We make construction kits and sell them through hobby and school dealers. The dealers ask for a walking robot that the owner can rebuild and extend with our other kit parts.

We need a small servo humanoid robot:

1. Sixteen driven axes: five in each leg, three in each arm.
2. It plays stored movements on a level table: walking, kicking, waving, sitting down. Thighs must lift at least 80° forward, knees bend at least 90°, and arms rise at least 120° sideways.
3. Peak torque of 0.29 N m at the hips for swinging the leg sideways, at the knees, and at the shoulders for swinging the arm forward.
4. A hand holds 60 g with the arm stretched out level.
5. Standing height up to 220 mm; mass up to 750 g, ready to walk.
6. An 11.1 V supply on board, for 0.9 hours of walking on a charge.
7. It must take our kit parts, which have 4 mm holes at a pitch of 7 mm, on the hands and the back.
8. Used indoors by pupils, it will fall often. When it falls backward, no plug or cable may take the blow.
9. It detects an obstacle ahead and takes new movements from a computer over USB. Pupils should be able to see the electronics.
10. Dealers want to stock few different spares. An owner must be able to replace the drive of any joint with a small screwdriver and fingers.
11. We plan 3,000 robots a year. Factory cost should stay below 200 euros with the battery, for a shop price of about 500 euros.

**Design reasoning**

**What the joints have to carry**

I estimate 254 g for the torso, 66 g for each arm and 142 g for each leg, 670 g in all. The worst load is on the hip roll when one foot carries everything. The hips are 43 mm apart, so it holds 9.81 × (0.386 × 0.0215 + 0.142 × 0.043) = 0.14 N m. At the brief's 750 g this becomes 0.16 N m. Rising from a squat on two legs, each knee needs about 0.229 × 9.81 × 0.052 = 0.12 N m. A level arm with 60 g at 120 mm needs 0.071 N m, and 0.026 N m for itself.

So 0.29 N m peak covers every case. What a motor can hold without overheating is about a third of stall, 0.29 / 3 = 0.097 N m. The arm needs all of that. The knee exceeds it in a deep squat, and the hip while the weight changes feet; on one foot the trunk then leans over the hip that carries, which shortens the lever.

**One servo, and it is the limb**

A smaller servo would do for the elbows, but it would need a second set of moulds and a second spare. One servo in all sixteen joints gives 48,000 a year, which pays for good moulds and serves the cost aim.

Servos could sit in brackets that form the limbs. That puts a second wall around each housing and adds pieces. I make the housing the structure instead: 37.5 × 20 × 28 mm, with the output axis 10 mm from the nose. A joint frame bolts to the tail, and the next joint lies 52 mm away.

**Getting 0.29 N m from a 10 mm motor**

The motor gives 1.9 mN m at stall and 15,000 rpm unloaded. Three stages of 41/9 and one of 26/10 make 246 to 1. With 63 % efficiency that is 0.0019 × 246 × 0.63 = 0.29 N m, at 366° a second unloaded.

At stall the last wheel's teeth carry 0.29 / 0.0065 = 45 N. On a face of 2 mm at module 0.5 this is 45 / (2 × 0.5 × 0.3) = 150 MPa, too much for plastic gears. The wheels are therefore hardened 42CrMo4. Each pinion stands directly on its wheel, where a hob has no room to run out. At 192,000 steel pieces a year I mould them from metal powder. The motor's brass pinion stands alone, so it is turned and hobbed.

Ball bearings would mean 32 more bought parts in each robot. The upper journal takes about 43 N on 5.9 × 1.4 mm, some 5 MPa, which a plain acetal bush bears. The price is 0.12 mm of play.

**Two ways to take the output**

A horn on one face would overhang the shaft at every joint. Ten joints use a slot through the nose instead: a rotor grips the shaft's flats there, with bearings on both sides. One screw draws its jaws onto the flats and keeps it on the shaft. A snap pin's prongs would lie 4 mm inside the slot, with only (8.8 − 2.6) / 2 = 3.1 mm on either side for a fingertip; a small screwdriver reaches the screw. A square spigot on the rotor carries torque into the next link, and two double rivets keep it in.

Six joints, one wherever two axes cross, use a rotor on the hexagon that stands out of the face. Its hub lies in the cover's bore with 0.1 mm around it, so a knock goes into the case.

**Hips and ankles whose axes cross**

Stacking roll above pitch costs at least 16.2 mm of rotor and 10 mm of half a case at each hip and ankle. That adds 52 mm to the 192 mm of height and breaks the 220 mm limit. I put the roll servos behind the leg, so that the axes cross. The drawback is that the thigh swings back only 12°.

In the shin, two servos stand square to each other under one ABS cover, with 47 mm between their axes.

Leaning 10° moves the hip 99 × sin 10° = 17 mm outward. With the free leg hanging straight, the carried weight then lies 10 mm inside the ankle. The flat of the sole reaches 15 mm inward, so the robot stands. The foot is 44 mm wide and set 5.8 mm outward. Its heel wall has holes both ways, and one piece serves both sides.

**One hole for every rivet**

The kit fixes 4 mm holes at 7 mm. In kit plates, rotors and joint frames, each hole has a land 2.5 mm deep and a wider bore behind it for the barbs. A long rivet clamps 6 mm: one 3.5 mm plate and one land. The hands end in such holes, so kit parts snap on; the strips on the back have them too. There the controller's two upper bolts have countersunk heads that lie flush, and their nuts are in front. A nut and a bolt's end at the rear would stand 2.2 mm proud between the four free holes of each strip, and a flat plate would not seat. Rivets are acetal, which lets the prongs bend.

**Battery, back and falls**

Walking should take about 1 A. A 1000 mAh pack with a tenth kept in reserve lasts 0.9 h. Behind the controller, its 75 g would shift the robot's centre of mass 6 mm toward the heels and meet the floor in a fall. It lies in the waist instead, and slides in from the front behind the chest cover.

Two ribs on the back plate stand 10 mm further back than the power plug and 2 mm further than the outermost lead. The robot should land on these and its heels.

**Leads and electronics**

A lead from each servo to the main board would take four past every hip. A serial bus needs four chains, one for each limb. A stalled leg draws 5 × 0.35 = 1.75 A and an arm 1.05 A, so the chains have resettable fuses of 1.5 and 1.1 A. A duct in the shin cover's wall keeps the lead away from the moving foot.

The head holds an infrared lamp and a receiver with a wall between them. The cover over each servo's board and the controller's case are clear polycarbonate, which shows the main board, six servo boards whole and ten at most through windows.

**Moulding**

Servo housings, rotors and joint frames are PA6-GF30 for stiffness; shells, feet and plates are ABS. Walls have 0.6° of draft. The slot in the nose and the cross holes need slides.

**Assembly and service**

The motor goes into the middle case from below, then pins, gears, output, bush and cover from above. The board follows, and the clear cover takes two screws. Leads are plugged in before servos go into shins and feet. Torso, waist and controller are joined next, then the limbs, link by link. Battery and chest cover come last.

To change a servo, the owner has to pull the riveted pieces apart and undo screws and M2 bolts, the rotor's screw among them.

**Check against the brief**

1. Sixteen axes: met.
2. Movements: ranges met, with 98° against 80° at the hip before the thigh must roll outward, 110° against 90° at the knee and 150° against 120° at the arm. A kick and a wave are in the model, walking and sitting down aren't yet; all are to be tested. Nothing senses balance; if the robot topples, it needs a tilt sensor.
3. Torque: 0.29 N m by calculation, without margin; efficiency and the plastic pieces in the load path are to be tested. If it falls short, the motor or the ratio must change.
4. 60 g in the hand: 0.097 N m is within the 0.15 that a servo gives for 30 s. Held for longer, it takes all of the lasting torque, without margin: heating is to be tested, and the hand made lighter if the servo lets go.
5. Height: met, 192 mm against 220. Mass: I aim at 620 g and the links add up to 670 g, against 750; to be weighed.
6. Supply: 11.1 V met; 0.9 h has no margin and is to be tested; above 1 A the pack must grow.
7. Kit holes: met on the hands and on the back, where each rear strip has four free holes with nothing proud between them.
8. Falls: plugs and leads lie ahead of the ribs' crests, the outermost lead by 2 mm. If the ribs bend further, they must grow; that has to be worked out. Survival of frequent falls is to be tested.
9. Obstacle sensing: to be tested. USB: the socket is drawn, its software is still to be written. Visible boards: met, though the main board's front shows only from above and from the sides.
10. Few spares: met, with one servo type. Changing it by hand: one screw frees each rotor, at the ten slotted joints through the 8.8 mm slot. The snaps should let go at 30 N each, 60 N a pair; this is to be tested, and the barbs made lower if fingers can't manage it.
11. Cost: not costed; pieces, moulds and assembly have to be priced against 200 euros before release. One servo, plain bearings, moulded gears and the shared foot serve it.

Weak spots that stay open: hip roll and knee run above their lasting torque for moments, so their heating has to be worked out; the robot sags without power, which the buyer must be asked about; and at 13° of ankle roll the shin clears the sole by only about 1 mm, so this limit must come down if play uses that up.



design.py (build123d, millimetres) builds the pieces and their assembly, and ends with product, the parts list, where each made piece names the folder of its shop programs. Its other words: bodies: what moves as one, the first standing still; joins: how the copies of a body hold; joints: a tree, each at 0 in the pose drawn; couples: gears, screws, belts and cables; cables: drawn only; order: each copy with the way it comes from, and how far; show: about six seconds of the product at work; yearly: how many are made in a year; spec: the ratings, loads, sizes and flows of such a product; drives: what moves each axis; tools: tool points with their payload; balances: it walks, flies, swims or balances. Part 1 of 3:

FILE: design.py
"""Sixteen-axis kit humanoid: bus servos that are its limbs, riveted together on a 7 mm grid."""

import math
from collections import defaultdict

from build123d import *


DRAFT = 0.6
SLOPE = math.tan(math.radians(DRAFT))
LEAD_IN, SMALL_LEAD_IN = 0.3, 0.15
TIGHT = 0.02  # of every fit between a servo's shaft and the next link, so that the joint has no slack

# Kit grid, plates and rivets: one kind of hole, which takes every rivet
PITCH = 7
KIT_HOLE = 4
KIT_BORE = 5  # room for a rivet's barbs
LAND = 2.5  # the narrow part of a hole
PLATE = 3
RING_D, RING_H = 6.8, 0.5
PLY = PLATE + RING_H
GRIP = PLY + LAND  # of a rivet through two plates
KIT_HEX, KIT_HEX_FLOOR = 3.6, 2
RIVET_D, RIVET_CORE = KIT_HOLE + TIGHT, 2.4
RIVET_HEAD, RIVET_HEAD_H, LOW_HEAD_H, FLANGE = 5.8, 1.8, 1.1, 1.2
BARB, BARB_H, BARB_CREST, BARB_RAMP = 0.3, 1, 0.1, 0.15  # in with 12 N, out again with 30 N
PRONG, RIVET_SLIT = 2.8, (2.2, 2.7, 1.4)  # length, and the slit at root, neck and tip: a prong so tapered bends by 3 %
PRELOAD = 0.04  # the barbs' ramps bear on the hole's edge and draw the stack together
BOLT_HOLE, HEAD_SEAT = 2.2, 4.2  # ISO 7045 M2
COUNTERSINK = 4.4  # ISO 7046 M2
NUT_POCKET, NUT_H = 4.05, 1.6  # ISO 4032 M2
SUNK = 1.2  # depth of a nut's or head's pocket
TAIL_NUT = 1  # how far a tail bolt's nut reaches into the rib that it holds
PILOT = 1.6  # for 2 mm thread-forming screws

# Servo case: the output axis is z, from the clear face to the black one; the tail points to +x
NOSE, TAIL, HALF, NOSE_R, DEPTH = 10, 27.5, 10, 8, 28
CASE_WALL = 1.1
CLEAR_FLOOR, CLEAR_TOP, SEAM, CEILING = 1.15, 7.5, 19.3, 26.8
SLOT_MID, SLOT_W, SLOT_BACK = 13.5, 8.8, 7.4
ROW, TAIL_ROW = 8, 7.7
NOTCH_X, TAIL_X = 5.8, 25
NOTCH_HOLES = [(NOTCH_X, -ROW), (NOTCH_X, ROW)]
TAIL_HOLES = [(TAIL_X, -TAIL_ROW), (TAIL_X, TAIL_ROW)]
CASE_SCREWS = [(10.3, -ROW), (13.5, ROW)]
NOTCH_Z, CASE_SCREW_Z = 25, 26
STEP_X, BLACK_STEP, CLEAR_STEP, TONGUE = 22.5, 23.6, 2.3, 4
POST_D, POST_HOLE, SCREW_POST_D = 4.6, 2.1, 3.8
BOLT_BOSS, SCREW_BOSS, NOTCH_BOSS = 3.9, 3.4, 4.3
CASE_SCREW_HOLE, CASE_SCREW_SEAT, CASE_PILOT, PILOT_FLOOR = 1.8, 3.5, 1.5, 12
FACE_RING, FACE_RING_W = 8, 0.6
LIP, CLIP_SEAT = 0.8, 3.2

# Servo gearing: 41/9 three times, then 26/10, 246 to 1
# Hardened steel in silicone grease: at stall the last two stages bear 190 and 150 MPa. Contact ratio 1.35, and 1.2 with all play taken up.
FINE, PINION, WHEEL = 0.3, 9, 41
COARSE, LAST_PINION, LAST_WHEEL = 0.5, 10, 26
SHIFT, PINION_ADDENDUM, WHEEL_ADDENDUM, DEDENDUM, PRESSURE_ANGLE = 0.35, 1, 0.9, 1.25, 20
BACKLASH = 0.15  # in modules, all off the wheels
FINE_CENTRES = FINE * (PINION + WHEEL) / 2
MOTOR_ANGLE, IDLER_ANGLE = 11, -15
MAIN_PIN = (COARSE * (LAST_PINION + LAST_WHEEL) / 2, 0)
MOTOR_AT, IDLER_PIN = [(MAIN_PIN[0] + FINE_CENTRES * math.cos(math.radians(a)), FINE_CENTRES * math.sin(math.radians(a))) for a in (MOTOR_ANGLE, IDLER_ANGLE)]
FACES, FLOOR_GAP, WHEEL_GAP = (0.8, 0.8, 1.1, 2), 0.3, 0.4  # end float and tilt together leave the rims apart
LEVELS = [tuple(round(SEAM + FLOOR_GAP + k * WHEEL_GAP + sum(FACES[:k + top]), 2) for top in (0, 1)) for k in range(4)]
GEARS_TOP = LEVELS[3][1]
THRUST, END_PLAY, FLOAT = 0.05, 0.1, 0.1  # at faces meant to rub; beside rotor and motor; over each stack of gears
PIN_D, GEAR_BORE, GEAR_HUB, PIN_BOSS = 1, 1.04, 2, 2.8
MAIN_PIN_Z, MAIN_PIN_L, IDLER_PIN_Z, IDLER_PIN_L = 17.4, 10, 18.8, 8  # ISO 8734
SEAT_AF, COLLAR_AF, COLLAR_H = 5.5, 6.4, 0.6  # the output shaft is moulded through its wheel
GATE_PIT, GATE_PIT_H = 1.8, 0.25  # a gear's gate mark stays below its face
GEAR_GATE, WHEEL_GATE = (3.2, 0), (0, 4.5)

# Motor, output shaft and what the clear cover holds
MOTOR_D, MOTOR_FLATS, MOTOR_L, MOTOR_FACE = 10, 8, 15, 18.3
MOTOR_BOSS, MOTOR_BOSS_H, MOTOR_SHAFT, MOTOR_TABS = 4, 0.5, 1, 7
PINION_Z, PINION_BORE = MOTOR_FACE + MOTOR_BOSS_H + END_PLAY, 0.95
SHAFT_D, SHAFT_FLATS, POT_SHAFT, POT_FLAT = 5, 3.6, 3.5, 3
LOW_BORE, TOP_BORE, JOURNAL_PLAY = 3.65, 6, 0.12  # the least that moulded journals bear: the shaft tilts 0.35 degrees, and its tip moves 0.08
LOW_BOSS, LOW_BOSS_Z = 6, 6.3
RUN = 0.2
BUSH_D, BUSH_FLANGE, BUSH_COLLAR = 8, 9, 10.4
BUSH_SEAT, BUSH_TOP, HUB_Z, STUB_AF, STUB_TOP, STUB_PILOT_Z = 26.1, 27, 27.1, 4.5, 29.8, 21
LOCK_HOLE = 2.1  # passes the screw that keeps a middle rotor on its shaft
BOARD_T = 0.8
BOARD_TOP = MOTOR_FACE - MOTOR_L
BOARD_END, BOARD_GAP = 21.2, 0.15
SHAFT_TIP, WINDOW_SILL = BOARD_TOP + 0.7, BOARD_TOP - 0.1  # the gate mark on the shaft's tip turns clear of the board
POT, POT_H, POT_ROTOR, POT_FLOAT = 11, 2.2, 6, 0.2  # the rotor floats further than the shaft can move, and bears no load
POT_PINS = [(-6.5, y) for y in (-2.5, 0, 2.5)]
SOCKET_W, SOCKET_T, SOCKET_H, SOCKET_WALL, SOCKET_FLOOR, POLE = 8.4, 3.2, 5, 0.4, 1.5, 1.5
POLE_OFFSET, LEAD_D, LEAD_HOLE, PLUG_H = 0.5, 0.5, 0.7, 7.5
BAY_Y = -3.4
SOCKETS = [(17, BAY_Y - 0.05 - SOCKET_T * k) for k in (0.5, 1.5)]

# Rotors and joint frame
BAR_BACK, BAR_T, FORK_HALF, FORK_TIP, ROTOR_W = 11.1, 3.9, 4.7, 3.5, 8.6
LOCK_SEAT = FORK_HALF - (BAR_BACK - 2) * SLOPE  # the screw's head bears where the fork is wider
REACH = BAR_BACK + BAR_T + FLANGE  # from a servo's axis to the piece that its middle rotor carries
SIDE_ROTOR_BACK, SIDE_ROTOR_WEB, SIDE_ROTOR_FACE = 28.2, 32, 35.5
STAND_OFF = REACH + SIDE_ROTOR_FACE - DEPTH  # from the black face of a servo to the axis that crosses it
LINK = 52
SPIGOT, SPIGOT_R, SPIGOT_CORE, SPIGOT_L = 6.2, 0.8, 4.2, 3.3  # a square that carries the joint's torque: 10 MPa on its flats at stall, 26 when a limb is forced
SPIGOT_TIGHT = 0.08  # its hollow flats spring in, and leave the joint no slack
FRAME_IN, FRAME_OUT, FRAME_HALF, FRAME_SUNK, FRAME_R = 32, 35, 10.4, 1, 2.8
FRAME_FACE = LINK - REACH

# Skeleton and stance
HIP_X, SHIN, ANKLE_Z = 21.5, 47, 18.5
SHOULDER_FACE, SHOULDER_Y, SHOULDER_Z = 46, 3, 44.5  # the torso is measured from between the hips
KNEE_SERVO_ANGLE = 36.5
LEG_SPREAD, LEG_LEAN = 2.5, 9
ARMS = {"left": (4, 1, 66), "right": (16, 4, 70)}  # swung back, spread, elbow bent
HIP_Z = ANKLE_Z + (LINK + SHIN) * math.cos(math.radians(LEG_LEAN)) * math.cos(math.radians(LEG_SPREAD))

# Shin cover: the knee axis is x, the ankle lies below it
SHIN_WALL, SHIN_SIDE, SHIN_BACK, SHIN_CORNER, SHIN_CROWN, SHIN_WINDOW, SHIN_RIM = 2.4, 3, 9.5, 5.5, 0.9, 10.5, 0.5
SHIN_ROWS = [(20, 17), (10, 22.2), (0, 26.6), (-10, 30), (-20, 32.2), (-30, 33.4), (-40, 33.8), (-50, 33.8), (-60, 33.8)]  # height, front
CLIP_W, CLIP_STRAP, CLIP_BARB = 4.4, 1.2, 0.35
CRADLE_X, CRADLE_T = 8.5, 1.5
BUS_D = 2  # a twisted bus lead
DUCT, DUCT_Z, DUCT_FRONT = BUS_D + 0.1, -31.5, -27.5
SHIN_TOP, SHIN_SEAT_Y, SHIN_UNDER, SHIN_HEEL_R = 10.3, -28, 11, 12
PAD_HALF, PAD_TOP, PAD_FOOT, PAD_R, PAD_RIM, PAD_BLEND = 11, 16, -7, 8, 1, 2.5
PAD_ROWS = [(20, 26.8), (10, 28.6), (0, 29.8), (-10, 30.3)]

# Foot: measured from the floor under the ankle
FOOT_HALF, TOE, SOLE, TOE_LIP, HEEL_H, HEEL_T = 22, -43.5, 3.5, 5.5, 30, 2.2
SOLE_EDGE, LIP_END, HEEL_R, HEEL_CORNER, HEEL_WINDOW = 1, 3, 5, 2.5, (33, 10.6)
SADDLE_X, SADDLE_T = (4.5, 16.5), 2
FOOT_WINDOW, WINDOW_R, WINDOWS_Y = 22, 4.5, (-20, 13)
HEEL = STAND_OFF + DEPTH

# Torso
WALL = 2.2
CHEST_Y, CHEST_T, CHEST_HALF, CHEST_RIVET_X, CHEST_EDGE = -31.7, 2, 41.5, 38, 0.6
CHEST_TOP, CHEST_LIP_Y, CHEST_NOTCH, CHEST_NOTCH_Z = 61.7, -25.5, 17, 57
CHEST_CREASE, CHEST_FOOT, CHEST_FOOT_Y, CHEST_FOOT_HALF = 23, 15.5, -24, 21
VENT = [(12.3, 32.5), (15.3, 34), (15.3, 51.5), (1.3, 46.3), (1.3, 34.5), (4.6, 36), (1.3, 27.3), (5.6, 29), (10.5, 42.5), (4.6, 40.3), (4.6, 43.6), (12.3, 46.8)]
CORE_HALF = SHOULDER_FACE - DEPTH
SHELF, DECK, DECK_FRONT, SPINE_Y, SPINE_TOP, SPINE_R = 32, 58, -24, 13.7, 56.5, 10
WAIST_HALF, WAIST_FRONT, WAIST_Z, SKIRT_END, SKIRT_TOP = 33, -10, 17, 43, 38
WAIST_RIVETS = [(-4.5, 22.5), (24, 22.5), (24, 33)]
WHITE_RIVET = (39, 34)
SKIRT_RIVETS = WAIST_RIVETS + [WHITE_RIVET]
TRAY_HALF = WAIST_HALF - WALL
TRAY_FOOT = TRAY_HALF + (SHELF - WAIST_Z) * SLOPE
DECK_WINDOW = (24, 1.5, 9)  # width, front, rear
BATTERY, BATTERY_Y, BATTERY_PLAY = (47, 59, 12.4), 5.5, 0.5
GUIDE_H, GUIDE_T, GUIDE_FLARE, TONGUE_HALF, KEEPER_X = 5, 1.5, 35, 13, 19  # round the battery
BACK_HALF, BACK_RIVET_Z, BACK_RIVETS_X = 24.5, 25, (-14, 0, 14)
BACK_STEP, BRACKET_FRONT, GUSSET_X, GUSSET_Z = WAIST_Z - WALL, 25.5, 9.7, -10
WAIST_SCREWS = [(side * 19, y) for side in (-1, 1) for y in (38, 46.5)]
GUARD_X, GUARD_T, GUARD_Y, GUARD_CREST, GUARD_FOOT = 10.2, 1.6, 72, (30, 43), 0
LEAD_WINDOW = (16, 6.5, 13.3)  # width, sill, top
BACK_Y = HEEL + PLY

# Head
NECK_Y = -9.5
HEAD_HALF, HEAD_FRONT, HEAD_BACK, HEAD_H, HEAD_WALL = 10.8, -23, 4, 11, 1.5
HEAD_Z = DECK + 2 * PLY
EYE_X, EYE_Z, EYE_D, EYE_RIM = 4.8, 5.3, 5.2, 0.4
EYE_TIP, EYE_SLIDE = HEAD_FRONT + 0.7, 1  # the board slides forward by so much, and the eyes into their holes
BROW_X, BROW_Z, BROW = 7.8, 8.6, (3.2, 1.2)
LID_INSET, LID_SEAM = 0.9, 0.3
HEAD_NOTCH, HEAD_NOTCH_Y = 3.6, -3.5
HEAD_SCREWS = [(x * PITCH / 2, NECK_Y + PITCH / 2) for x in (-1, 1)]
HEAD_BASE, HEAD_SOCKET_Y, EYE_LEADS_Y, BAFFLE_END = 1.5, -3.7, -12.5, -10

# Controller
BOX_HALF, BOX_Z, BOX_TOP, BOX_FRONT, BOX_WALL = 19.7, 31.5, 66, 38.9, 1.3
BOX_MID = (BOX_FRONT + HEEL) / 2
STRIP_X, STRIP_Z = 2.5 * PITCH, 48.5
BOX_BOLTS = [(x * STRIP_X, STRIP_Z + k * PITCH) for x in (-1, 1) for k in (-0.5, 1.5)]
SIDE_STRIP_W, SIDE_SCREW_Y, SIDE_SCREW_Z = 10.6, 3.3, STRIP_Z + PITCH / 2
MAIN_T, MAIN_GAP = 1, 0.2
LEDGES = [(5.4, BOX_Z), (14.2, BOX_TOP)]
MAIN_EDGE = BOX_TOP - BOX_WALL - MAIN_GAP
MAIN_SOCKETS = [(x, z) for z in (46.4, 50.2) for x in (-4.6, 4.6)]
SENSOR_SOCKET, POWER_SOCKET = (-5.6, 42.2), (3.9, 41.4)
POWER_W, POWER_T, POWER_POLES, POWER_HOLE = 10.2, 5.2, 5, 1.8  # XT30
POWER_FLOOR, POWER_SOCKET_H, POWER_PLUG_H = 3.7, 9.7, 16.5
BUTTONS, BUTTON, STEM = [(-5.5, 55.8), (5.5, 55.8)], 6, 3.5
SWITCH_X, USB_X, SOUND_X, SOUND_Z = 8.3, -8.3, 13.5, 37.8
BUZZER_PINS = [(k * 1.6 - SOUND_X, SOUND_Z) for k in (-1, 1)]  # on the main board


# Sketches and features

def rect(x0, x1, y0, y1, r=0):
    with BuildSketch() as s:
        with Locations(((x0 + x1) / 2, (y0 + y1) / 2)):
            RectangleRounded(abs(x1 - x0), abs(y1 - y0), r) if r else Rectangle(abs(x1 - x0), abs(y1 - y0))
    return s.sketch


def outline(*corners):
    """A polygon; a third number rounds that corner."""
    points = [c[:2] for c in corners]
    clockwise = sum((b[0] - a[0]) * (b[1] + a[1]) for a, b in zip(points, points[1:] + points[:1])) > 0
    with BuildSketch() as s:
        Polygon(*(points[::-1] if clockwise else points), align=None)
        for c in corners:
            if len(c) > 2:
                fillet(s.vertices().sort_by_distance((*c[:2], 0))[0], c[2])
    return s.sketch


def discs(places, d):
    with BuildSketch() as s:
        with Locations(*places):
            Circle(d / 2)
    return s.sketch


def hexagons(places, flats, turn=0):
    with BuildSketch() as s:
        with Locations(*places):
            RegularPolygon(flats / 2, 6, major_radius=False, rotation=turn)
    return s.sketch


def flatted(at, d, low, high):
    """A circle cut off below and above its centre."""
    with BuildSketch() as s:
        with Locations(at):
            Circle(d / 2)
        with Locations((at[0], at[1] + (low + high) / 2)):
            Rectangle(d + 1, high - low, mode=Mode.INTERSECT)
    return s.sketch


def notches(places, d):
    """Round-ended notches that open to the nearer side of the servo."""
    with BuildSketch() as s:
        with Locations(*[(x, y + math.copysign(2, y)) for x, y in places]):
            SlotCenterToCenter(4, d, rotation=90)
    return s.sketch


def lobes(at, d):
    """Four round lobes on the kit's grid."""
    with BuildSketch() as s:
        with Locations(at):
            SlotCenterToCenter(2 * PITCH, d)
            SlotCenterToCenter(2 * PITCH, d, rotation=90)
        fillet([v for v in s.vertices() if math.dist((v.X, v.Y), at) < PITCH], 1)
    return s.sketch


def square(at, flats, r):
    return rect(at[0] - flats / 2, at[0] + flats / 2, at[1] - flats / 2, at[1] + flats / 2, r)


def teeth(module, count, shift):
    """An involute gear with a tooth on +x."""
    involute = lambda a: math.tan(a) - a
    alpha, pitch_r = math.radians(PRESSURE_ANGLE), module * count / 2
    addendum, thinned = (PINION_ADDENDUM, 0) if shift > 0 else (WHEEL_ADDENDUM, BACKLASH)
    base, tip, root = pitch_r * math.cos(alpha), pitch_r + module * (addendum + shift), pitch_r - module * (DEDENDUM - shift)
    half = lambda r: (math.pi / 2 + 2 * shift * math.tan(alpha) - thinned) / count + involute(alpha) - involute(math.acos(min(base / r, 1)))
    start = base if shift > 0 else root
    with BuildSketch() as s:
        with BuildLine():
            edges = []
            for k in range(count):
                at = lambda r, side, k=k: Vector(r, 0).rotate(Axis.Z, 360 * k / count + side * math.degrees(half(r)))
                for side in (-1, 1):
                    edges.append(Edge.make_three_point_arc(at(start, side), at((start + tip) / 2, side), at(tip, side)))
                    if start > root:
                        edges.append(Edge.make_line(at(root, side), at(start, side)))
                edges += [Edge.make_line(at(tip, -1), at(tip, 1)), Edge.make_line(at(root, 1), at(root, -1, k + 1))]
            add(edges)
        make_face()
    return s.sketch


def grid(columns, rows, at=(0, 0)):
    return [(at[0] + (i - (columns - 1) / 2) * PITCH, at[1] + (j - (rows - 1) / 2) * PITCH) for i in range(columns) for j in range(rows)]


def cross(at=(0, 0)):
    return [(at[0] + i * PITCH, at[1] + j * PITCH) for i, j in ((1, 0), (-1, 0), (0, 1), (0, -1))]


def level(axis, at):
    """The sketch plane square to an axis; its own axes are the other two, in order."""
    return {"x": Plane.YZ.offset(at), "y": Plane.XZ.offset(-at), "z": Plane.XY.offset(at)}[axis]


def pad(sketch, start, end, axis="z", draft=0, mode=Mode.ADD):
    """Extrudes a sketch along an axis; with draft it narrows toward the end."""
    if not draft:
        extrude(level(axis, start) * sketch, end - start, dir=[int(a == axis) for a in "xyz"], mode=mode)
        return
    for face in sketch.faces():
        narrow = Face(face.outer_wire().offset_2d(-abs(end - start) * math.tan(math.radians(draft)), kind=Kind.INTERSECTION))
        loft([level(axis, start) * face, level(axis, end) * narrow], ruled=True, mode=mode)


def cut(sketch, start, end, axis="z", draft=0):
    pad(sketch, start, end, axis, draft, Mode.SUBTRACT)


def bores(places, d, mouth, end, axis="z", lead_in=LEAD_IN, mode=Mode.SUBTRACT):
    """Holes with a lead-in at their mouth."""
    pad(discs(places, d), mouth, end, axis, mode=mode)
    if lead_in:
        pad(discs(places, d + 2 * lead_in), mouth, mouth + math.copysign(lead_in, end - mouth), axis, 45, mode)


def rivet_holes(holes, mouth, end, axis="z", lead_in=LEAD_IN):
    """The kit's hole: a lead-in, the land, and behind it room for the barbs."""
    bores(holes, KIT_HOLE, mouth, end, axis, lead_in)
    cut(discs(holes, KIT_BORE), mouth + math.copysign(LAND, end - mouth), end, axis)


def spigot_socket(at, mouth, end, axis="z"):
    """The square hole for a middle rotor's spigot, with a lead-in."""
    cut(square(at, SPIGOT, SPIGOT_R), mouth, end, axis)
    cut(square(at, SPIGOT + 2 * SMALL_LEAD_IN, SPIGOT_R + SMALL_LEAD_IN), mouth, mouth + math.copysign(SMALL_LEAD_IN, end - mouth), axis, 45)


def kit_holes(holes, between, flat, way, axis="z", lead_in=LEAD_IN):
    """Ringed rivet holes with small holes in hexagon pockets between them, in a plate whose flat face is given."""
    pad(discs(holes, RING_D), flat + way * PLATE, flat + way * PLY, axis)
    rivet_holes(holes, flat, flat + way * PLY, axis, lead_in)
    if between:
        cut(discs(between, BOLT_HOLE), flat, flat + way * PLY, axis)
        cut(hexagons(between, KIT_HEX), flat + way * KIT_HEX_FLOOR, flat + way * PLY, axis)


# The servo

def case_outline(inset=0, tail=TAIL):
    return outline((inset - NOSE, inset - HALF, NOSE_R - inset), (tail - inset, inset - HALF, 0.6), (tail - inset, HALF - inset, 0.6), (inset - NOSE, HALF - inset, NOSE_R - inset))


def tail_corners(grow=0):
    return [rect(STEP_X - grow, TAIL + 2, side * (TONGUE / 2 - grow), side * (HALF + 2), 0.5) for side in (-1, 1)]


def make_gear_cover():
    with BuildPart() as cover:
        pad(case_outline(), SEAM, DEPTH, draft=DRAFT)
        fillet(cover.edges().group_by(Axis.Z)[-1], 0.5)
        with BuildPart(mode=Mode.SUBTRACT):
            pad(case_outline(CASE_WALL), SEAM, CEILING, draft=DRAFT)
            cut(notches(NOTCH_HOLES + TAIL_HOLES, BOLT_BOSS), CEILING, SEAM, draft=DRAFT)
            cut(notches(CASE_SCREWS, SCREW_BOSS), CEILING, SEAM, draft=DRAFT)
            cut(notches(NOTCH_HOLES, HEAD_SEAT + 1.7), NOTCH_Z - CASE_WALL, CEILING)
            cut(notches(CASE_SCREWS, CASE_SCREW_SEAT + 1.7), CASE_SCREW_Z - CASE_WALL, CEILING)
            for corner in tail_corners(0.9):
                cut(corner, CEILING, BLACK_STEP - CASE_WALL, draft=DRAFT)
            cut(discs([MAIN_PIN, IDLER_PIN], PIN_BOSS), GEARS_TOP + FLOAT, CEILING)  # bosses for the gear pins
            cut(discs([(0, 0)], BUSH_COLLAR), BUSH_SEAT, CEILING)  # holds the bush
        for corner in tail_corners():
            cut(corner, BLACK_STEP, DEPTH, draft=-DRAFT)
        cut(notches(NOTCH_HOLES, HEAD_SEAT), NOTCH_Z, DEPTH)
        cut(notches(CASE_SCREWS, CASE_SCREW_SEAT), CASE_SCREW_Z, DEPTH)
        cut(rect(NOTCH_X, CASE_SCREWS[0][0], -HALF - 1, 0.6 - ROW), CASE_SCREW_Z, DEPTH)  # no fin between two seats
        cut(discs(NOTCH_HOLES + TAIL_HOLES, BOLT_HOLE), SEAM, DEPTH)
        cut(discs(CASE_SCREWS, CASE_SCREW_HOLE), SEAM, DEPTH)
        bores([(0, 0)], BUSH_D, BUSH_SEAT, DEPTH, lead_in=SMALL_LEAD_IN)
        for pin, top in ((MAIN_PIN, MAIN_PIN_Z + MAIN_PIN_L), (IDLER_PIN, IDLER_PIN_Z + IDLER_PIN_L)):
            bores([pin], PIN_D + TIGHT, GEARS_TOP + FLOAT, top + THRUST, lead_in=SMALL_LEAD_IN)
    return cover.part


def slot_section():
    """The slot through the nose, seen from the side; it opens toward the nose."""
    mouth = SLOT_W / 2 + (SLOT_BACK + NOSE + 1) * SLOPE
    return outline((SLOT_BACK, SLOT_MID - SLOT_W / 2), (SLOT_BACK, SLOT_MID + SLOT_W / 2), (-NOSE - 1, SLOT_MID + mouth), (-NOSE - 1, SLOT_MID - mouth))


def post_rooms():
    """Where the clear cover's posts stand beside the middle case."""
    r = POST_D / 2
    corners = [rect(x - r - 0.05, TAIL + 4, y - math.copysign(r + 0.05, y), 2 * y, r) for x, y in TAIL_HOLES]
    return corners + [notches(CASE_SCREWS, SCREW_POST_D + 0.1)]


def socket_bay():
    """Between two posts, and open to the motor's flat."""
    x0, x1, flat = CASE_SCREWS[0][0], TAIL_X, MOTOR_AT[0]
    return outline((x0, -HALF - 2), (x1, -HALF - 2), (x1, BAY_Y), (flat + 3.4, BAY_Y), (flat + 3.4, BAY_Y + 1.6), (flat - 3.4, BAY_Y + 1.6), (flat - 3.4, BAY_Y), (x0, BAY_Y))


def idler_boss():
    """Carries the second gear above the first one's wheel"""
    with BuildSketch() as s:
        add(discs([IDLER_PIN], PIN_BOSS - 0.2))
        add(discs([MAIN_PIN], FINE * (WHEEL + 2 * (WHEEL_ADDENDUM - SHIFT)) + 2 * RUN), mode=Mode.SUBTRACT)
    return s.sketch


def make_middle_case():
    with BuildPart() as case:
        pad(case_outline(), CLEAR_TOP, SEAM, draft=DRAFT)
        cut(slot_section(), -HALF - 1, HALF + 1, "y")
        for room in post_rooms():
            cut(room, CLEAR_TOP, SEAM, draft=-DRAFT)
        cut(socket_bay(), MOTOR_FACE, CLEAR_TOP, draft=-DRAFT)
        cut(flatted(MOTOR_AT, MOTOR_D + 0.04, -MOTOR_FLATS / 2 - 0.02, MOTOR_FLATS / 2 + 0.02), MOTOR_FACE, CLEAR_TOP, draft=-DRAFT)
        for pocket in (rect(STEP_X, TAIL - 1.2, -2.2, 4, 0.5), rect(16.6, 21.4, 6.5, HALF - 1.2, 0.5), rect(8.4, 10.4, 3, HALF - 1.2, 0.5)):
            cut(pocket, CLEAR_TOP, MOTOR_FACE, draft=DRAFT)
        cut(rect(8.4, 10.3, -2.4, 2, 0.5), CLEAR_TOP, MAIN_PIN_Z - CASE_WALL, draft=DRAFT)  # under the gear pin
        pad(discs([MAIN_PIN], PIN_BOSS), SEAM, LEVELS[0][0] - THRUST)  # the first gear runs on this
        pad(idler_boss(), SEAM, LEVELS[1][0] - THRUST)
        pad(discs([(0, 0)], LOW_BOSS), CLEAR_TOP, LOW_BOSS_Z, draft=DRAFT)  # lengthens the lower journal
        bores([MOTOR_AT], MOTOR_BOSS + 0.04, MOTOR_FACE, SEAM, lead_in=SMALL_LEAD_IN)
        for pin, mouth, floor in ((MAIN_PIN, LEVELS[0][0], MAIN_PIN_Z), (IDLER_PIN, LEVELS[1][0], IDLER_PIN_Z)):
            bores([pin], PIN_D - TIGHT, mouth - THRUST, floor, lead_in=SMALL_LEAD_IN)
        bores([(0, 0)], SHAFT_D + RUN, SEAM, SLOT_MID)
        cut(discs([(0, 0)], LOW_BORE), LOW_BOSS_Z, SLOT_MID)
        cut(discs(NOTCH_HOLES, BOLT_HOLE), CLEAR_TOP, SEAM)
        with BuildPart():  # lips that locate the gear cover
            pad(case_outline(CASE_WALL + 0.05), SEAM, SEAM + LIP)
            cut(case_outline(CASE_WALL + 0.05 + LIP), SEAM, SEAM + LIP)
            cut(rect(2, TAIL_X, -HALF, HALF), SEAM, SEAM + LIP)
            cut(notches(TAIL_HOLES, 2 * BOLT_BOSS), SEAM, SEAM + LIP)
    return case.part


def socket_window():
    return rect(SOCKETS[1][0] - SOCKET_W / 2 - 0.15, SOCKETS[1][0] + SOCKET_W / 2 + 0.15, -HALF - 1, -ROW)


def make_clear_cover():
    board_z = BOARD_TOP - BOARD_T
    with BuildPart() as cover:
        pad(case_outline(), CLEAR_TOP, 0, draft=DRAFT)
        fillet(cover.edges().group_by(Axis.Z)[0], 0.5)
        cut(rect(STEP_X, TAIL + 2, -HALF - 2, HALF + 2), CLEAR_STEP, 0)
        with BuildPart(mode=Mode.SUBTRACT):
            pad(case_outline(CASE_WALL), CLEAR_TOP, CLEAR_FLOOR, draft=DRAFT)
            cut(rect(STEP_X - CASE_WALL, TAIL, -HALF, HALF), 0, CLEAR_STEP + CASE_WALL)
            cut(notches(NOTCH_HOLES, NOTCH_BOSS), CLEAR_FLOOR, CLEAR_TOP, draft=DRAFT)
            cut(notches(TAIL_HOLES, POST_D + 0.15), CLEAR_FLOOR, CLEAR_TOP, draft=DRAFT)
            cut(notches(CASE_SCREWS, SCREW_POST_D + 0.15), CLEAR_FLOOR, CLEAR_TOP, draft=DRAFT)
            for ledge in (rect(-NOSE, -NOSE + 2, -1.5, 1.5), rect(BOARD_END - 0.7, STEP_X, -1.5, 5), rect(-1, 2, HALF - 2, HALF), rect(-1, 2, 2 - HALF, -HALF)):
                cut(ledge, 0, board_z)  # the board lies on these
        cut(socket_window(), WINDOW_SILL, CLEAR_TOP, draft=-DRAFT)
        pad(discs(TAIL_HOLES, POST_D), CLEAR_TOP, SEAM, draft=DRAFT)
        pad(discs(CASE_SCREWS, SCREW_POST_D), CLEAR_TOP, SEAM, draft=DRAFT)
        cut(discs(NOTCH_HOLES, POST_HOLE), 0, CLEAR_TOP, draft=-DRAFT)
        cut(discs(TAIL_HOLES, POST_HOLE), SEAM, 0, draft=-DRAFT)
        cut(discs(TAIL_HOLES, CLIP_SEAT), CLEAR_STEP, CLEAR_STEP + 0.5, draft=45)
        with BuildPart(mode=Mode.SUBTRACT):
            pad(discs([(0, 0)], FACE_RING), 0, 0.25)
            cut(discs([(0, 0)], FACE_RING - 2 * FACE_RING_W), 0, 0.25)
        cut(discs(CASE_SCREWS, CASE_PILOT), PILOT_FLOOR, SEAM)
        cut(discs(CASE_SCREWS, CASE_PILOT), PILOT_FLOOR, 0, draft=-DRAFT)
    return cover.part


def compound_gear(stage, module, count, top, hub=None):
    """A wheel at one level with its pinion at the next."""
    underside = LEVELS[stage][0]
    with BuildPart() as gear:
        pad(teeth(FINE, WHEEL, -SHIFT), *LEVELS[stage])
        pad(teeth(module, count, SHIFT), LEVELS[stage][1], top)
        if hub:
            pad(discs([(0, 0)], GEAR_HUB), top, hub)
        bores([(0, 0)], GEAR_BORE, underside, CEILING, lead_in=SMALL_LEAD_IN)
        cut(discs([GEAR_GATE], GATE_PIT), underside, underside + GATE_PIT_H)
    return gear.part


def make_first_gear():
    return compound_gear(0, FINE, PINION, LEVELS[2][0] - THRUST)  # the third gear runs on its end


def make_second_gear():
    return compound_gear(1, FINE, PINION, LEVELS[2][1], GEARS_TOP)  # the long hub keeps it square


def make_third_gear():
    return compound_gear(2, COARSE, LAST_PINION, GEARS_TOP)


def wheel_seat():
    low, high = LEVELS[3]
    with BuildPart() as seat:
        pad(hexagons([(0, 0)], SEAT_AF), low, high)
        for face, way in ((low, 1), (high, -1)):
            pad(hexagons([(0, 0)], COLLAR_AF), face, face + way * COLLAR_H)
    return seat.part


def make_output_wheel():
    """The shaft's plastic fills a hexagon that widens at both ends."""
    with BuildPart() as wheel:
        pad(teeth(COARSE, LAST_WHEEL, -SHIFT), *LEVELS[3])
        add(wheel_seat(), mode=Mode.SUBTRACT)
        cut(discs([WHEEL_GATE], GATE_PIT), LEVELS[3][0], LEVELS[3][0] + GATE_PIT_H)
    return wheel.part


def make_motor_pinion():
    with BuildPart() as pinion:
        pad(teeth(FINE, PINION, SHIFT), 0, LEVELS[0][1] - PINION_Z)
        cut(discs([(0, 0)], PINION_BORE), 0, LEVELS[0][1] - PINION_Z)
    return pinion.part


def make_output_shaft():
    low, high = SLOT_MID - ROTOR_W / 2 - END_PLAY, SLOT_MID + ROTOR_W / 2
    with BuildPart() as shaft:
        add(wheel_seat())
        pad(discs([(0, 0)], TOP_BORE - JOURNAL_PLAY), GEARS_TOP, HUB_Z)
        chamfer(shaft.edges().group_by(Axis.Z)[-1], SMALL_LEAD_IN)
        pad(hexagons([(0, 0)], STUB_AF), HUB_Z, STUB_TOP)
        chamfer(shaft.edges().group_by(Axis.Z)[-1], SMALL_LEAD_IN)
        pad(discs([(0, 0)], SHAFT_D), high, LEVELS[3][0])
        pad(flatted((0, 0), SHAFT_D, -SHAFT_FLATS / 2, SHAFT_FLATS / 2), low, high)
        pad(discs([(0, 0)], LOW_BORE - JOURNAL_PLAY), LOW_BOSS_Z - RUN, low)
        pad(flatted((0, 0), POT_SHAFT, -POT_SHAFT, POT_FLAT - POT_SHAFT / 2), SHAFT_TIP, LOW_BOSS_Z - RUN)  # D of the potentiometer
        chamfer(shaft.edges().group_by(Axis.Z)[0], LEAD_IN)
        cut(discs([(0, 0)], PILOT + 0.1), STUB_TOP, STUB_PILOT_Z, draft=DRAFT)
        cut(discs([(0, SLOT_MID)], LOCK_HOLE), -SHAFT_D, SHAFT_D, "y")  # passes the middle rotor's screw
    return shaft.part


def make_output_bush():
    """Snug in the gear cover, its flange between that and the output wheel."""
    with BuildPart() as bush:
        pad(discs([(0, 0)], BUSH_FLANGE), GEARS_TOP + FLOAT, BUSH_SEAT)
        pad(discs([(0, 0)], BUSH_D + TIGHT), BUSH_SEAT, BUSH_TOP)
        chamfer(bush.edges().group_by(Axis.Z)[-1], SMALL_LEAD_IN)
        cut(discs([(0, 0)], TOP_BORE), SEAM, DEPTH)
    return bush.part


def poles(at, count=4):
    return [(at[0] + (k - (count - 1) / 2) * POLE, at[1] + POLE_OFFSET) for k in range(count)]


MOTOR_LEADS = [(MOTOR_AT[0] + side * MOTOR_TABS / 2, MOTOR_AT[1]) for side in (-1, 1)]


def make_servo_board():
    """Its chips face the clear cover, so its y runs against the servo's."""
    flip = lambda places: [(x, -y) for x, y in places]
    inset = CASE_WALL + BOARD_GAP
    with BuildPart() as board:
        pad(case_outline(inset, BOARD_END + inset), 0, BOARD_T)
        for x, y in flip(CASE_SCREWS):
            cut(rect(NOTCH_X - 2.3, x + 2.2, math.copysign(ROW - 2.25, y), 2 * y, 1), 0, BOARD_T)
        cut(discs(flip(POT_PINS + MOTOR_LEADS + poles(SOCKETS[0]) + poles(SOCKETS[1])), LEAD_HOLE), 0, BOARD_T)
    return board.part


def make_motor():
    with BuildPart() as motor:
        pad(flatted((0, 0), MOTOR_D, -MOTOR_FLATS / 2, MOTOR_FLATS / 2), BOARD_TOP, MOTOR_FACE)
        pad(discs([(0, 0)], MOTOR_BOSS), MOTOR_FACE, MOTOR_FACE + MOTOR_BOSS_H)
        pad(discs([(side * MOTOR_TABS / 2, 0) for side in (-1, 1)], LEAD_D), BOARD_TOP, BOARD_TOP - 1.3)
        cut(discs([(0, 0)], MOTOR_SHAFT + 0.04), BOARD_TOP + 0.5, SEAM)
        cut(discs([(0, 0)], 6), BOARD_TOP + 2.9, MOTOR_FACE - 1.9)
    return motor.part


def make_motor_rotor():
    with BuildPart() as rotor:
        pad(discs([(0, 0)], MOTOR_SHAFT), BOARD_TOP + 0.6, LEVELS[0][1])
        pad(discs([(0, 0)], 5.6), BOARD_TOP + 3, MOTOR_FACE - 2)
    return rotor.part


def make_potentiometer():
    with BuildPart() as pot:
        pad(rect(-POT / 2, POT / 2 - 0.5, -POT / 2, POT / 2, 1), BOARD_TOP, BOARD_TOP + POT_H)
        pad(rect(POT_PINS[0][0] - 0.5, -POT / 2, -3.2, 3.2), BOARD_TOP, BOARD_TOP + 1)
        pad(discs(POT_PINS, LEAD_D), BOARD_TOP, BOARD_TOP - 1.3)
        cut(discs([(0, 0)], POT_ROTOR + 2 * POT_FLOAT), BOARD_TOP, BOARD_TOP + POT_H)
        cut(discs([(0, 0)], POT_ROTOR + 2 + 2 * POT_FLOAT), BOARD_TOP + 0.65, BOARD_TOP + 1.55)
    return pot.part


def make_potentiometer_rotor():
    with BuildPart() as rotor:
        pad(discs([(0, 0)], POT_ROTOR), BOARD_TOP + 0.15, BOARD_TOP + POT_H)
        pad(discs([(0, 0)], POT_ROTOR + 2), BOARD_TOP + 0.7, BOARD_TOP + 1.5)
        cut(flatted((0, 0), POT_SHAFT, -POT_SHAFT, POT_FLAT - POT_SHAFT / 2), BOARD_TOP, BOARD_TOP + POT_H)
    return rotor.part


def socket_mouth(count, play=0):
    """Keyed by one cut corner."""
    x, y = (SOCKET_W - (4 - count) * POLE) / 2 - SOCKET_WALL - play, SOCKET_T / 2 - SOCKET_WALL - play
    return outline((-x, -y), (x - 0.7, -y), (x, 0.7 - y), (x, y), (-x, y))


def socket(count, lying=False):
    half = (SOCKET_W - (4 - count) * POLE) / 2
    with BuildPart() as part:
        pad(rect(-half, half, -SOCKET_T / 2, SOCKET_T / 2), 0, SOCKET_H)
        cut(socket_mouth(count), SOCKET_FLOOR, SOCKET_H)
        if lying:
            pad(discs(poles((0, 0), count), LEAD_D), SOCKET_T / 2, SOCKET_T / 2 + 1.2, "y")
        else:
            pad(discs(poles((0, 0), count), LEAD_D), 0, -1.3)
    return part.part


def plug(count):
    half = (SOCKET_W - (4 - count) * POLE) / 2
    with BuildPart() as part:
        pad(socket_mouth(count, -0.01), SOCKET_FLOOR, SOCKET_H)
        pad(rect(-half, half, 0.1 - SOCKET_T / 2, SOCKET_T / 2 - 0.1), SOCKET_H, PLUG_H)
        for x, _ in poles((0, 0), count):
            cut(rect(x - 0.45, x + 0.45, -0.5, 0.5), PLUG_H - 1, PLUG_H)
    return part.part


def make_bus_socket():
    return socket(4)


def make_bus_plug():
    return plug(4)


def make_sensor_socket():
    return socket(3)


def make_head_socket():
    return socket(3, lying=True)


def make_sensor_plug():
    return plug(3)


def power_outline(inset=0):
    """XT30: one end is chamfered, so that it mates one way only."""
    x, y, corner = POWER_W / 2 - inset, POWER_T / 2 - inset, 1.5 - 0.6 * inset
    return outline((-x, -y), (x - corner, -y), (x, corner - y), (x, y - corner), (x - corner, y), (-x, y))


def power_poles(at):
    return [(at[0] + side * POWER_POLES / 2, at[1]) for side in (-1, 1)]


def make_power_socket():
    with BuildPart() as part:
        pad(power_outline(), 0, POWER_SOCKET_H)
        cut(power_outline(0.6), POWER_FLOOR, POWER_SOCKET_H)
        pad(discs(power_poles((0, 0)), POWER_HOLE - 0.2), 0, -2)
    return part.part


def make_power_plug():
    """Its ribbed grip lies between the back plate's guards, open above and below to a finger and thumb."""
    with BuildPart() as part:
        pad(power_outline(0.59), POWER_FLOOR, POWER_SOCKET_H)
        pad(power_outline(), POWER_SOCKET_H, POWER_PLUG_H)
        for side in (-1, 1):
            cut(discs([(side * POWER_T / 2, POWER_PLUG_H - 1.5 * k) for k in (1, 2, 3)], 0.7), -POWER_W, POWER_W, "x")
    return part.part


# Rotors, joint frame and rivets

BAR_HOLES = [(0, SLOT_MID + side * PITCH) for side in (-1, 1)]


def make_middle_rotor():
    """A fork that grips the shaft's flats in the slot, and a bar with a square spigot between two double rivets."""
    face, jaw = -BAR_BACK - BAR_T, (SHAFT_FLATS - TIGHT) / 2
    tip = -REACH - SPIGOT_L
    with BuildPart() as rotor:
        with BuildSketch(level("x", -BAR_BACK)):
            with Locations((0, SLOT_MID)):
                SlotCenterToCenter(2 * PITCH, PITCH, rotation=90)
                RectangleRounded(2 * FORK_HALF, ROTOR_W, 1)
        extrude(amount=-BAR_T, taper=DRAFT)
        pad(rect(-FORK_HALF, FORK_HALF, SLOT_MID - ROTOR_W / 2, SLOT_MID + ROTOR_W / 2, 1), -BAR_BACK, FORK_TIP, "x", DRAFT)
        chamfer(rotor.edges().group_by(Axis.X)[-1], 0.6)
        with BuildSketch(mode=Mode.PRIVATE) as fork:
            add(flatted((0, 0), SHAFT_D, -jaw, jaw))
            add(outline((0, -jaw), (2, -jaw), (FORK_TIP + 0.5, -jaw - 0.5), (FORK_TIP + 0.5, jaw + 0.5), (2, jaw), (0, jaw)))
        cut(fork.sketch, 0, DEPTH)
        pad(square((0, SLOT_MID), SPIGOT + SPIGOT_TIGHT, SPIGOT_R + 0.2), face, tip, "x")  # its corners stay clear of the socket's
        chamfer(rotor.edges().group_by(Axis.X)[0], SMALL_LEAD_IN)
        rivet_holes(BAR_HOLES, face, -BAR_BACK, "x")
        cut(discs([(0, SLOT_MID)], SPIGOT_CORE), tip, -4.7, "x", DRAFT)  # cored out, and room for a side rotor's screw
        cut(discs([(0, SLOT_MID)], LOCK_HOLE), 0, FORK_HALF, "y")
        cut(discs([(0, SLOT_MID)], PILOT + 0.1), 0, -FORK_HALF, "y")  # the screw bites in the far jaw only, and draws both onto the flats
    return rotor.part


def prongs(d, z, way, slit, rise=BARB_RAMP):
    """Two tapered prongs that point the given way and catch behind the face at z. A barb is the shank's circle, moved outward, so that both close to the shank's size."""
    foot, root = z - way * PRELOAD, z - way * PRONG
    ramp, crest, tip = foot + way * rise, foot + way * (rise + BARB_CREST), foot + way * BARB_H
    with BuildPart() as barbs:
        loft([level("z", foot) * discs([(0, 0)], d), level("z", ramp) * discs([(BARB, 0)], d)])
        pad(discs([(BARB, 0)], d), ramp, crest)
        loft([level("z", crest) * discs([(BARB, 0)], d), level("z", tip) * discs([(BARB, 0)], d - 2 * BARB - 0.1)])
        split(bisect_by=Plane.YZ)
        mirror(about=Plane.YZ)
    add(barbs.part)
    flank = [(slit[0] / 2, root, 0.25), (slit[1] / 2, foot - way * 0.5, 0.5), (slit[2] / 2, crest, 0.5), (slit[2] / 2, tip)]
    cut(outline(*flank, *[(-x, *rest) for x, *rest in flank[::-1]]), -RING_D, RING_D, "y")


def rivet_head(height):
    with BuildPart() as head:
        pad(discs([(0, 0)], RIVET_HEAD), 0, height)
        fillet(head.edges().group_by(Axis.Z)[-1], 0.4)
    return head.part


def make_side_rotor():
    """Its hub lies in the gear cover's bore and its lobes close over the face: a knock goes into the case, not into the hexagon."""
    with BuildPart() as rotor:
        pad(lobes((0, 0), PITCH), SIDE_ROTOR_BACK, SIDE_ROTOR_FACE, draft=DRAFT)
        pad(discs([(0, 0)], BUSH_D - RUN), HUB_Z, SIDE_ROTOR_BACK)
        bores(cross(), KIT_HOLE, SIDE_ROTOR_FACE, SIDE_ROTOR_BACK)
        cut(discs(cross(), KIT_BORE + 0.1), SIDE_ROTOR_BACK, SIDE_ROTOR_FACE - LAND, draft=DRAFT)
        cut(hexagons([(0, 0)], STUB_AF - TIGHT), HUB_Z, STUB_TOP + THRUST)
        cut(hexagons([(0, 0)], STUB_AF - TIGHT + 2 * SMALL_LEAD_IN), HUB_Z, HUB_Z + SMALL_LEAD_IN, draft=45)
        cut(discs([(0, 0)], BOLT_HOLE), HUB_Z, SIDE_ROTOR_FACE)
        spigot_socket((0, 0), SIDE_ROTOR_FACE, SIDE_ROTOR_WEB)
    return rotor.part


def head_seats():
    return [rect(STEP_X - 2, x + HEAD_SEAT / 2, y - math.copysign(HEAD_SEAT / 2, y), 1.6 * y, 2) for x, y in TAIL_HOLES]


def finger_slots():
    return [rect(FRAME_IN - 3.2, FRAME_IN - 0.2, y, y + math.copysign(1.2, y), 0.4) for _, y in TAIL_HOLES]


def nut_seats():
    with BuildSketch() as s:
        add(hexagons(TAIL_HOLES, NUT_POCKET))
        add(notches(TAIL_HOLES, 2.4))
        with Locations(*[(x - 2, y) for x, y in TAIL_HOLES]):
            Rectangle(2, 1.2)  # no feather edge at the finger's tip
    return s.sketch


def make_joint_frame():
    """Four fingers straddle a servo's tail; the boss takes rivets."""
    at_bolt = (FRAME_IN - TAIL_X) * SLOPE
    tip = STEP_X + 0.2
    with BuildPart() as frame:
        pad(rect(-FRAME_HALF, FRAME_HALF, -at_bolt, DEPTH + at_bolt, 0.6), FRAME_IN, FRAME_OUT, "x")
        chamfer(frame.edges().group_by(Axis.X)[-1], 0.55)
        pad(rect(TAIL_X, FRAME_OUT, -at_bolt, DEPTH + at_bolt, FRAME_R), -2 * HALF, 2 * HALF, "y", mode=Mode.INTERSECT)
        pad(lobes((0, SLOT_MID), RING_D), FRAME_IN, FRAME_FACE, "x", DRAFT)
        for side in (-1, 1):
            for low, high in ((0, CLEAR_STEP), (BLACK_STEP, DEPTH)):
                pad(rect(side * (TONGUE / 2 + 0.1), side * FRAME_HALF, low - at_bolt, high + at_bolt, 0.6), FRAME_IN, tip, "x", DRAFT)
        rivet_holes(cross((0, SLOT_MID)), FRAME_FACE, FRAME_IN, "x")
        spigot_socket((0, SLOT_MID), FRAME_FACE, FRAME_IN, "x")
        cut(discs(TAIL_HOLES, BOLT_HOLE), -1, DEPTH + 1)
        for seat in head_seats() + finger_slots():
            cut(seat, DEPTH - SUNK, DEPTH + 1)
        cut(nut_seats(), -1, FRAME_SUNK)
    return frame.part


def rivet(grip, head):
    with BuildPart() as part:
        add(rivet_head(head))
        pad(discs([(0, 0)], RIVET_D), 0, -grip)
        prongs(RIVET_D, -grip, -1, RIVET_SLIT)
        cut(discs([(0, 0)], RIVET_CORE), head, -grip, draft=3 * DRAFT)
    return part.part


def make_rivet():
    return rivet(GRIP, RIVET_HEAD_H)


def make_short_rivet():
    return rivet(LAND, LOW_HEAD_H)


def make_double_rivet():
    """A pair keeps a middle rotor's spigot in its socket."""
    with BuildPart() as part:
        pad(discs([(0, 0)], RING_D), 0, FLANGE)
        for root, way in ((0, -1), (FLANGE, 1)):
            pad(discs([(0, 0)], RIVET_D), root, root + way * LAND)
            prongs(RIVET_D, root + way * LAND, way, RIVET_SLIT)
    return part.part


# Shin and foot

def shin_inside(y):
    """Half the width between the shin cover's walls, which open toward the back."""
    return DEPTH / 2 + (y - SHIN_SEAT_Y) * SLOPE

def shin_section(z, front, wall):
    """A U with a crowned front, so much outside the cover's inner face."""
    back, edge = SHIN_BACK + 4, SHIN_CROWN + SHIN_WALL - wall - front
    r = SHIN_CORNER - SHIN_WALL + wall
    side = wall * SHIN_SIDE / SHIN_WALL
    with BuildSketch(Plane.XY.offset(z)) as s:
        with BuildLine():
            flank = Line((shin_inside(back) + side, back), (shin_inside(edge + r) + side, edge + r))
            corner = JernArc(flank @ 1, flank % 1, r, -80)
            TangentArc(corner @ 1, (-(corner @ 1).X, (corner @ 1).Y), tangent=corner % 1)
            mirror([flank.edge(), corner.edge()], Plane.YZ)
            Line(flank @ 0, (-(flank @ 0).X, back))
        make_face()
    return s.sketch


def pad_section(z, front, wall):
    y, half = SHIN_WALL - wall - front, PAD_HALF + 3
    with BuildSketch(Plane.XY.offset(z)) as s:
        with BuildLine():
            ThreePointArc((-half, y + 1.6), (0, y), (half, y + 1.6))
            Polyline((half, y + 1.6), (half, -10), (-half, -10), (-half, y + 1.6))
        make_face()
    return s.sketch


def shin_body(wall):
    """All that lies inside the shin cover, with so much of its wall."""
    inset = SHIN_WALL - wall
    with BuildPart() as body:
        loft([pad_section(z, front, wall) for z, front in PAD_ROWS])
        pad(outline((inset - PAD_HALF, 24), (inset - PAD_HALF, PAD_FOOT + inset, PAD_R - inset), (PAD_HALF - inset, PAD_FOOT + inset, PAD_R - inset), (PAD_HALF - inset, 24)), -12, -34, "y", 1, Mode.INTERSECT)
        if wall:
            fillet(body.faces().sort_by(Axis.Y)[0].edges().sort_by(Axis.Z)[:-1], PAD_RIM)
        loft([shin_section(z, front, wall) for z, front in SHIN_ROWS])
        if wall:
            fillet([edge for edge in body.edges(Select.NEW) if edge.center().Z < PAD_TOP], PAD_BLEND)
    return body.part


def shin_spot(servo, along, across):
    """Where a point of the knee servo (0) or the ankle servo (1) lies on the cover's side; across is forward."""
    a = math.radians(KNEE_SERVO_ANGLE)
    if servo == 0:
        return -along * math.sin(a) - across * math.cos(a), -along * math.cos(a) + across * math.sin(a)
    return -along * math.cos(a) - across * math.sin(a), -SHIN + along * math.sin(a) - across * math.cos(a)


SHIN_BOLTS = [(0, NOTCH_X, ROW), (0, TAIL_X, TAIL_ROW), (0, TAIL_X, -TAIL_ROW), (1, NOTCH_X, ROW), (1, TAIL_X, TAIL_ROW)]
SHIN_HOLES = [shin_spot(*bolt) for bolt in SHIN_BOLTS]
SHIN_POCKET, STUB_WAY = DEPTH / 2 + 2.2, STUB_TOP - DEPTH / 2 + 0.05
SHIN_HEEL = shin_spot(1, -(SHIN_BACK + SHIN_UNDER * math.sin(math.radians(KNEE_SERVO_ANGLE))) / math.cos(math.radians(KNEE_SERVO_ANGLE)), SHIN_UNDER)
SHIN_EDGE = [(*SHIN_HEEL, SHIN_HEEL_R), (SHIN_BACK, SHIN_TOP - 0.5, 9), (-18, SHIN_TOP + 0.7, 8), (-26, PAD_TOP), (-38, PAD_TOP + 1), shin_spot(1, 39, SHIN_UNDER)]


def stub_way(z):
    """A servo's hexagon slides in here"""
    return rect(-STUB_WAY, STUB_WAY, z - 2.65, z + 2.65)


def duct():
    """A groove in each side wall takes a lead past the ankle servo to the back, high above the sole"""
    return rect(-DEPTH / 2 - DUCT, DEPTH / 2 + DUCT, DUCT_Z - DUCT / 2, DUCT_Z + DUCT / 2)


def cradle():
    """Two wedges in the angle between the servos' tails: seated on them, the servos have their holes in line with the cover's"""
    tail = TAIL + THRUST
    knee, apex, ankle = shin_spot(0, tail, ROW), shin_spot(0, tail, tail - SHIN * math.sin(math.radians(KNEE_SERVO_ANGLE))), shin_spot(1, tail, ROW)
    with BuildPart() as ribs:
        for side in (-1, 1):
            pad(rect(side * CRADLE_X - CRADLE_T / 2, side * CRADLE_X + CRADLE_T / 2, DUCT_Z + DUCT, 0), SHIN_SEAT_Y - 5, -10, "y", DRAFT)
        pad(outline(knee, (*apex, 1), ankle, (-40, ankle[1] - 1), (-40, knee[1] + 1)), -20, 20, "x", mode=Mode.INTERSECT)
    return ribs.part


def make_shin_cover():
    with BuildPart() as cover:
        add(shin_body(SHIN_WALL))
        pad(outline(*SHIN_EDGE), -20, 20, "x", mode=Mode.INTERSECT)
        with BuildPart(mode=Mode.SUBTRACT):
            add(shin_body(0))
            add(cradle(), mode=Mode.SUBTRACT)
        cut(discs(SHIN_HOLES, BOLT_HOLE), -20, 20, "x")
        for z in (0, -SHIN):
            cut(stub_way(z), 0, SHIN_BACK + 2, "y", -DRAFT)
        cut(duct(), DUCT_FRONT, SHIN_BACK + 2, "y", -DRAFT)
        for side in (-1, 1):
            bores([(0, 0), (0, -SHIN)], SHIN_WINDOW, side * (shin_inside(SHIN_BACK) + SHIN_SIDE), 0, "x", SHIN_RIM)
            cut(hexagons(SHIN_HOLES, NUT_POCKET), side * SHIN_POCKET, side * 20, "x")
    return cover.part


def make_tail_clip():
    """Fills both steps at a servo's tail hole under the shin cover. It goes on from the side, and its cone snaps into the clear cover"""
    r, side = CLIP_W / 2, HALF - TAIL_ROW + THRUST
    with BuildPart() as clip:
        pad(outline((-r, -r, r - 0.1), (r, -r, r - 0.1), (r, side + CLIP_STRAP, 1), (-r, side + CLIP_STRAP, 1)), 0, DEPTH)
        cut(rect(-CLIP_W, CLIP_W, -CLIP_W, side), CLEAR_STEP, BLACK_STEP)
        for z, way in ((0, 1), (DEPTH, -1)):
            cut(outline((side - 0.5, z), (side + 1.5, z), (side + 1.5, z + way * 1.6)), -CLIP_W, CLIP_W, "x")  # clears the cover's corner
        pad(discs([(0, 0)], CLIP_SEAT - 0.04), CLEAR_STEP, CLEAR_STEP + CLIP_BARB, draft=45)
        cut(discs([(0, 0)], BOLT_HOLE), 0, DEPTH)
    return clip.part


FOOT_OFFSET = NOTCH_X  # the foot's middle lies outside the ankle
FOOT_TAIL_HOLES = [(side * (TAIL_X - FOOT_OFFSET), ANKLE_Z + row) for side in (-1, 1) for _, row in TAIL_HOLES]
FOOT_HOLES = FOOT_TAIL_HOLES + [(0, ANKLE_Z + ROW)]


def heel_pockets():
    """Nut pockets that open to the sides"""
    with BuildSketch() as s:
        add(hexagons(FOOT_TAIL_HOLES, NUT_POCKET))
        with Locations(*[(x + math.copysign(2, x), z) for x, z in FOOT_TAIL_HOLES]):
            Rectangle(4, NUT_POCKET)
    return s.sketch


def saddle():
    """Ribs on which the ankle roll servo lies, so that its front stands on the floor and does not hang from the heel wall. The left foot's leads run between them"""
    front, top, seam = STAND_OFF + 0.8, ANKLE_Z - HALF, HEEL - SEAM
    with BuildPart() as ribs:
        for x in SADDLE_X:
            for side in (-1, 1):
                pad(rect(side * x - SADDLE_T / 2, side * x + SADDLE_T / 2, front, HEEL + 1), SOLE - 1, top + 1, draft=DRAFT)
        pad(outline((front, 0), (front, top + (seam - front) * SLOPE), (seam, top), (HEEL + 1, top), (HEEL + 1, 0)), -FOOT_HALF, FOOT_HALF, "x", mode=Mode.INTERSECT)
    return ribs.part


def make_foot():
    """One piece for both sides: the heel wall has the servo's holes both ways."""
    rib, back, taper = STEP_X - FOOT_OFFSET + 0.2, HEEL + HEEL_T, (HEEL_H - SOLE) * SLOPE
    with BuildPart() as foot:
        pad(outline((TOE + 1.5, 0, 2.5), (TOE, SOLE, 1), (TOE + 1.2, TOE_LIP, 1), (TOE + 3.2, TOE_LIP, 1), (TOE + 6, SOLE, 4),
                    (HEEL, SOLE, HEEL_R - HEEL_T), (HEEL, HEEL_H), (back, HEEL_H), (back, 0, HEEL_R)), -FOOT_HALF, FOOT_HALF, "x")
        for side in (-1, 1):
            pad(outline((side * rib, SOLE), (side * FOOT_HALF, SOLE), (side * FOOT_HALF, HEEL_H), (side * (rib + taper), HEEL_H)), HEEL - CLEAR_STEP, HEEL, "y")
            cut(outline((side * FOOT_HALF, SOLE), (side * (FOOT_HALF - LIP_END / 2), TOE_LIP, LIP_END), (side * (FOOT_HALF - 2 * LIP_END), TOE_LIP + 0.1), (side * FOOT_HALF, TOE_LIP + 1)), TOE, TOE + 10, "y")  # the lip's rounded ends
        add(saddle())
        flank = [(FOOT_HALF, 0, SOLE_EDGE), (FOOT_HALF, SOLE), (FOOT_HALF - taper, HEEL_H, HEEL_CORNER)]
        pad(outline(*flank, *[(-x, *rest) for x, *rest in flank[::-1]]), TOE, back, "y", mode=Mode.INTERSECT)
        pad(rect(-FOOT_HALF, FOOT_HALF, TOE, 2 * back, 1.5), 0, HEEL_H, mode=Mode.INTERSECT)
        for y in WINDOWS_Y:
            cut(square((0, y), FOOT_WINDOW, WINDOW_R), SOLE, 0, draft=2 * DRAFT)
        cut(rect(-HEEL_WINDOW[0] / 2, HEEL_WINDOW[0] / 2, ANKLE_Z - HEEL_WINDOW[1] / 2, ANKLE_Z + HEEL_WINDOW[1] / 2, 2), HEEL, back, "y")
        cut(discs(FOOT_HOLES, BOLT_HOLE), HEEL - CLEAR_STEP, back, "y")
        cut(hexagons(FOOT_HOLES, NUT_POCKET), back - SUNK, back, "y")
        cut(heel_pockets(), HEEL - TAIL_NUT, back, "y")
    return foot.part


# Hand: both angles are drawn in the forearm servo's axes

PLATE_HALF = 1.5 * PITCH
WRIST_SIDE = DEPTH - PLY  # flat face of the wrist angle's leg that lies on the hand angle's; the latter's is at DEPTH
HAND_X = FRAME_FACE + PLY + 0.3 + 2.5 * PITCH  # middle of the holes that they share
TIP_X, TIP_Z = HAND_X + PLATE_HALF + 0.4, SLOT_MID + 0.5


def make_wrist_angle():
    rows = grid(4, 3, (HAND_X - PITCH / 2, 0))
    with BuildPart() as angle:
        pad(outline((-PLATE_HALF, SLOT_MID - PLATE_HALF, 3), (PLATE_HALF, SLOT_MID - PLATE_HALF, 3), (PLATE_HALF, WRIST_SIDE + PLATE), (-PLATE_HALF, WRIST_SIDE + PLATE)), FRAME_FACE + RING_H, FRAME_FACE + PLY, "x")
        pad(outline((FRAME_FACE + PLY, -PLATE_HALF), (HAND_X + PLATE_HALF, -PLATE_HALF, 3), (HAND_X + PLATE_HALF, PLATE_HALF, 3), (FRAME_FACE + PLY, PLATE_HALF)), WRIST_SIDE, WRIST_SIDE + PLATE)
        kit_holes(grid(3, 3, (0, SLOT_MID)), grid(2, 2, (0, SLOT_MID)), FRAME_FACE + PLY, -1, "x", 0)  # one slide forms these from outside: no lead-in
        pad(discs(rows, RING_D), WRIST_SIDE + PLATE, DEPTH)
        rivet_holes(rows, DEPTH, WRIST_SIDE)
        cut(discs(grid(3, 2, (HAND_X - PITCH / 2, 0)), BOLT_HOLE), WRIST_SIDE, DEPTH)
    return angle.part
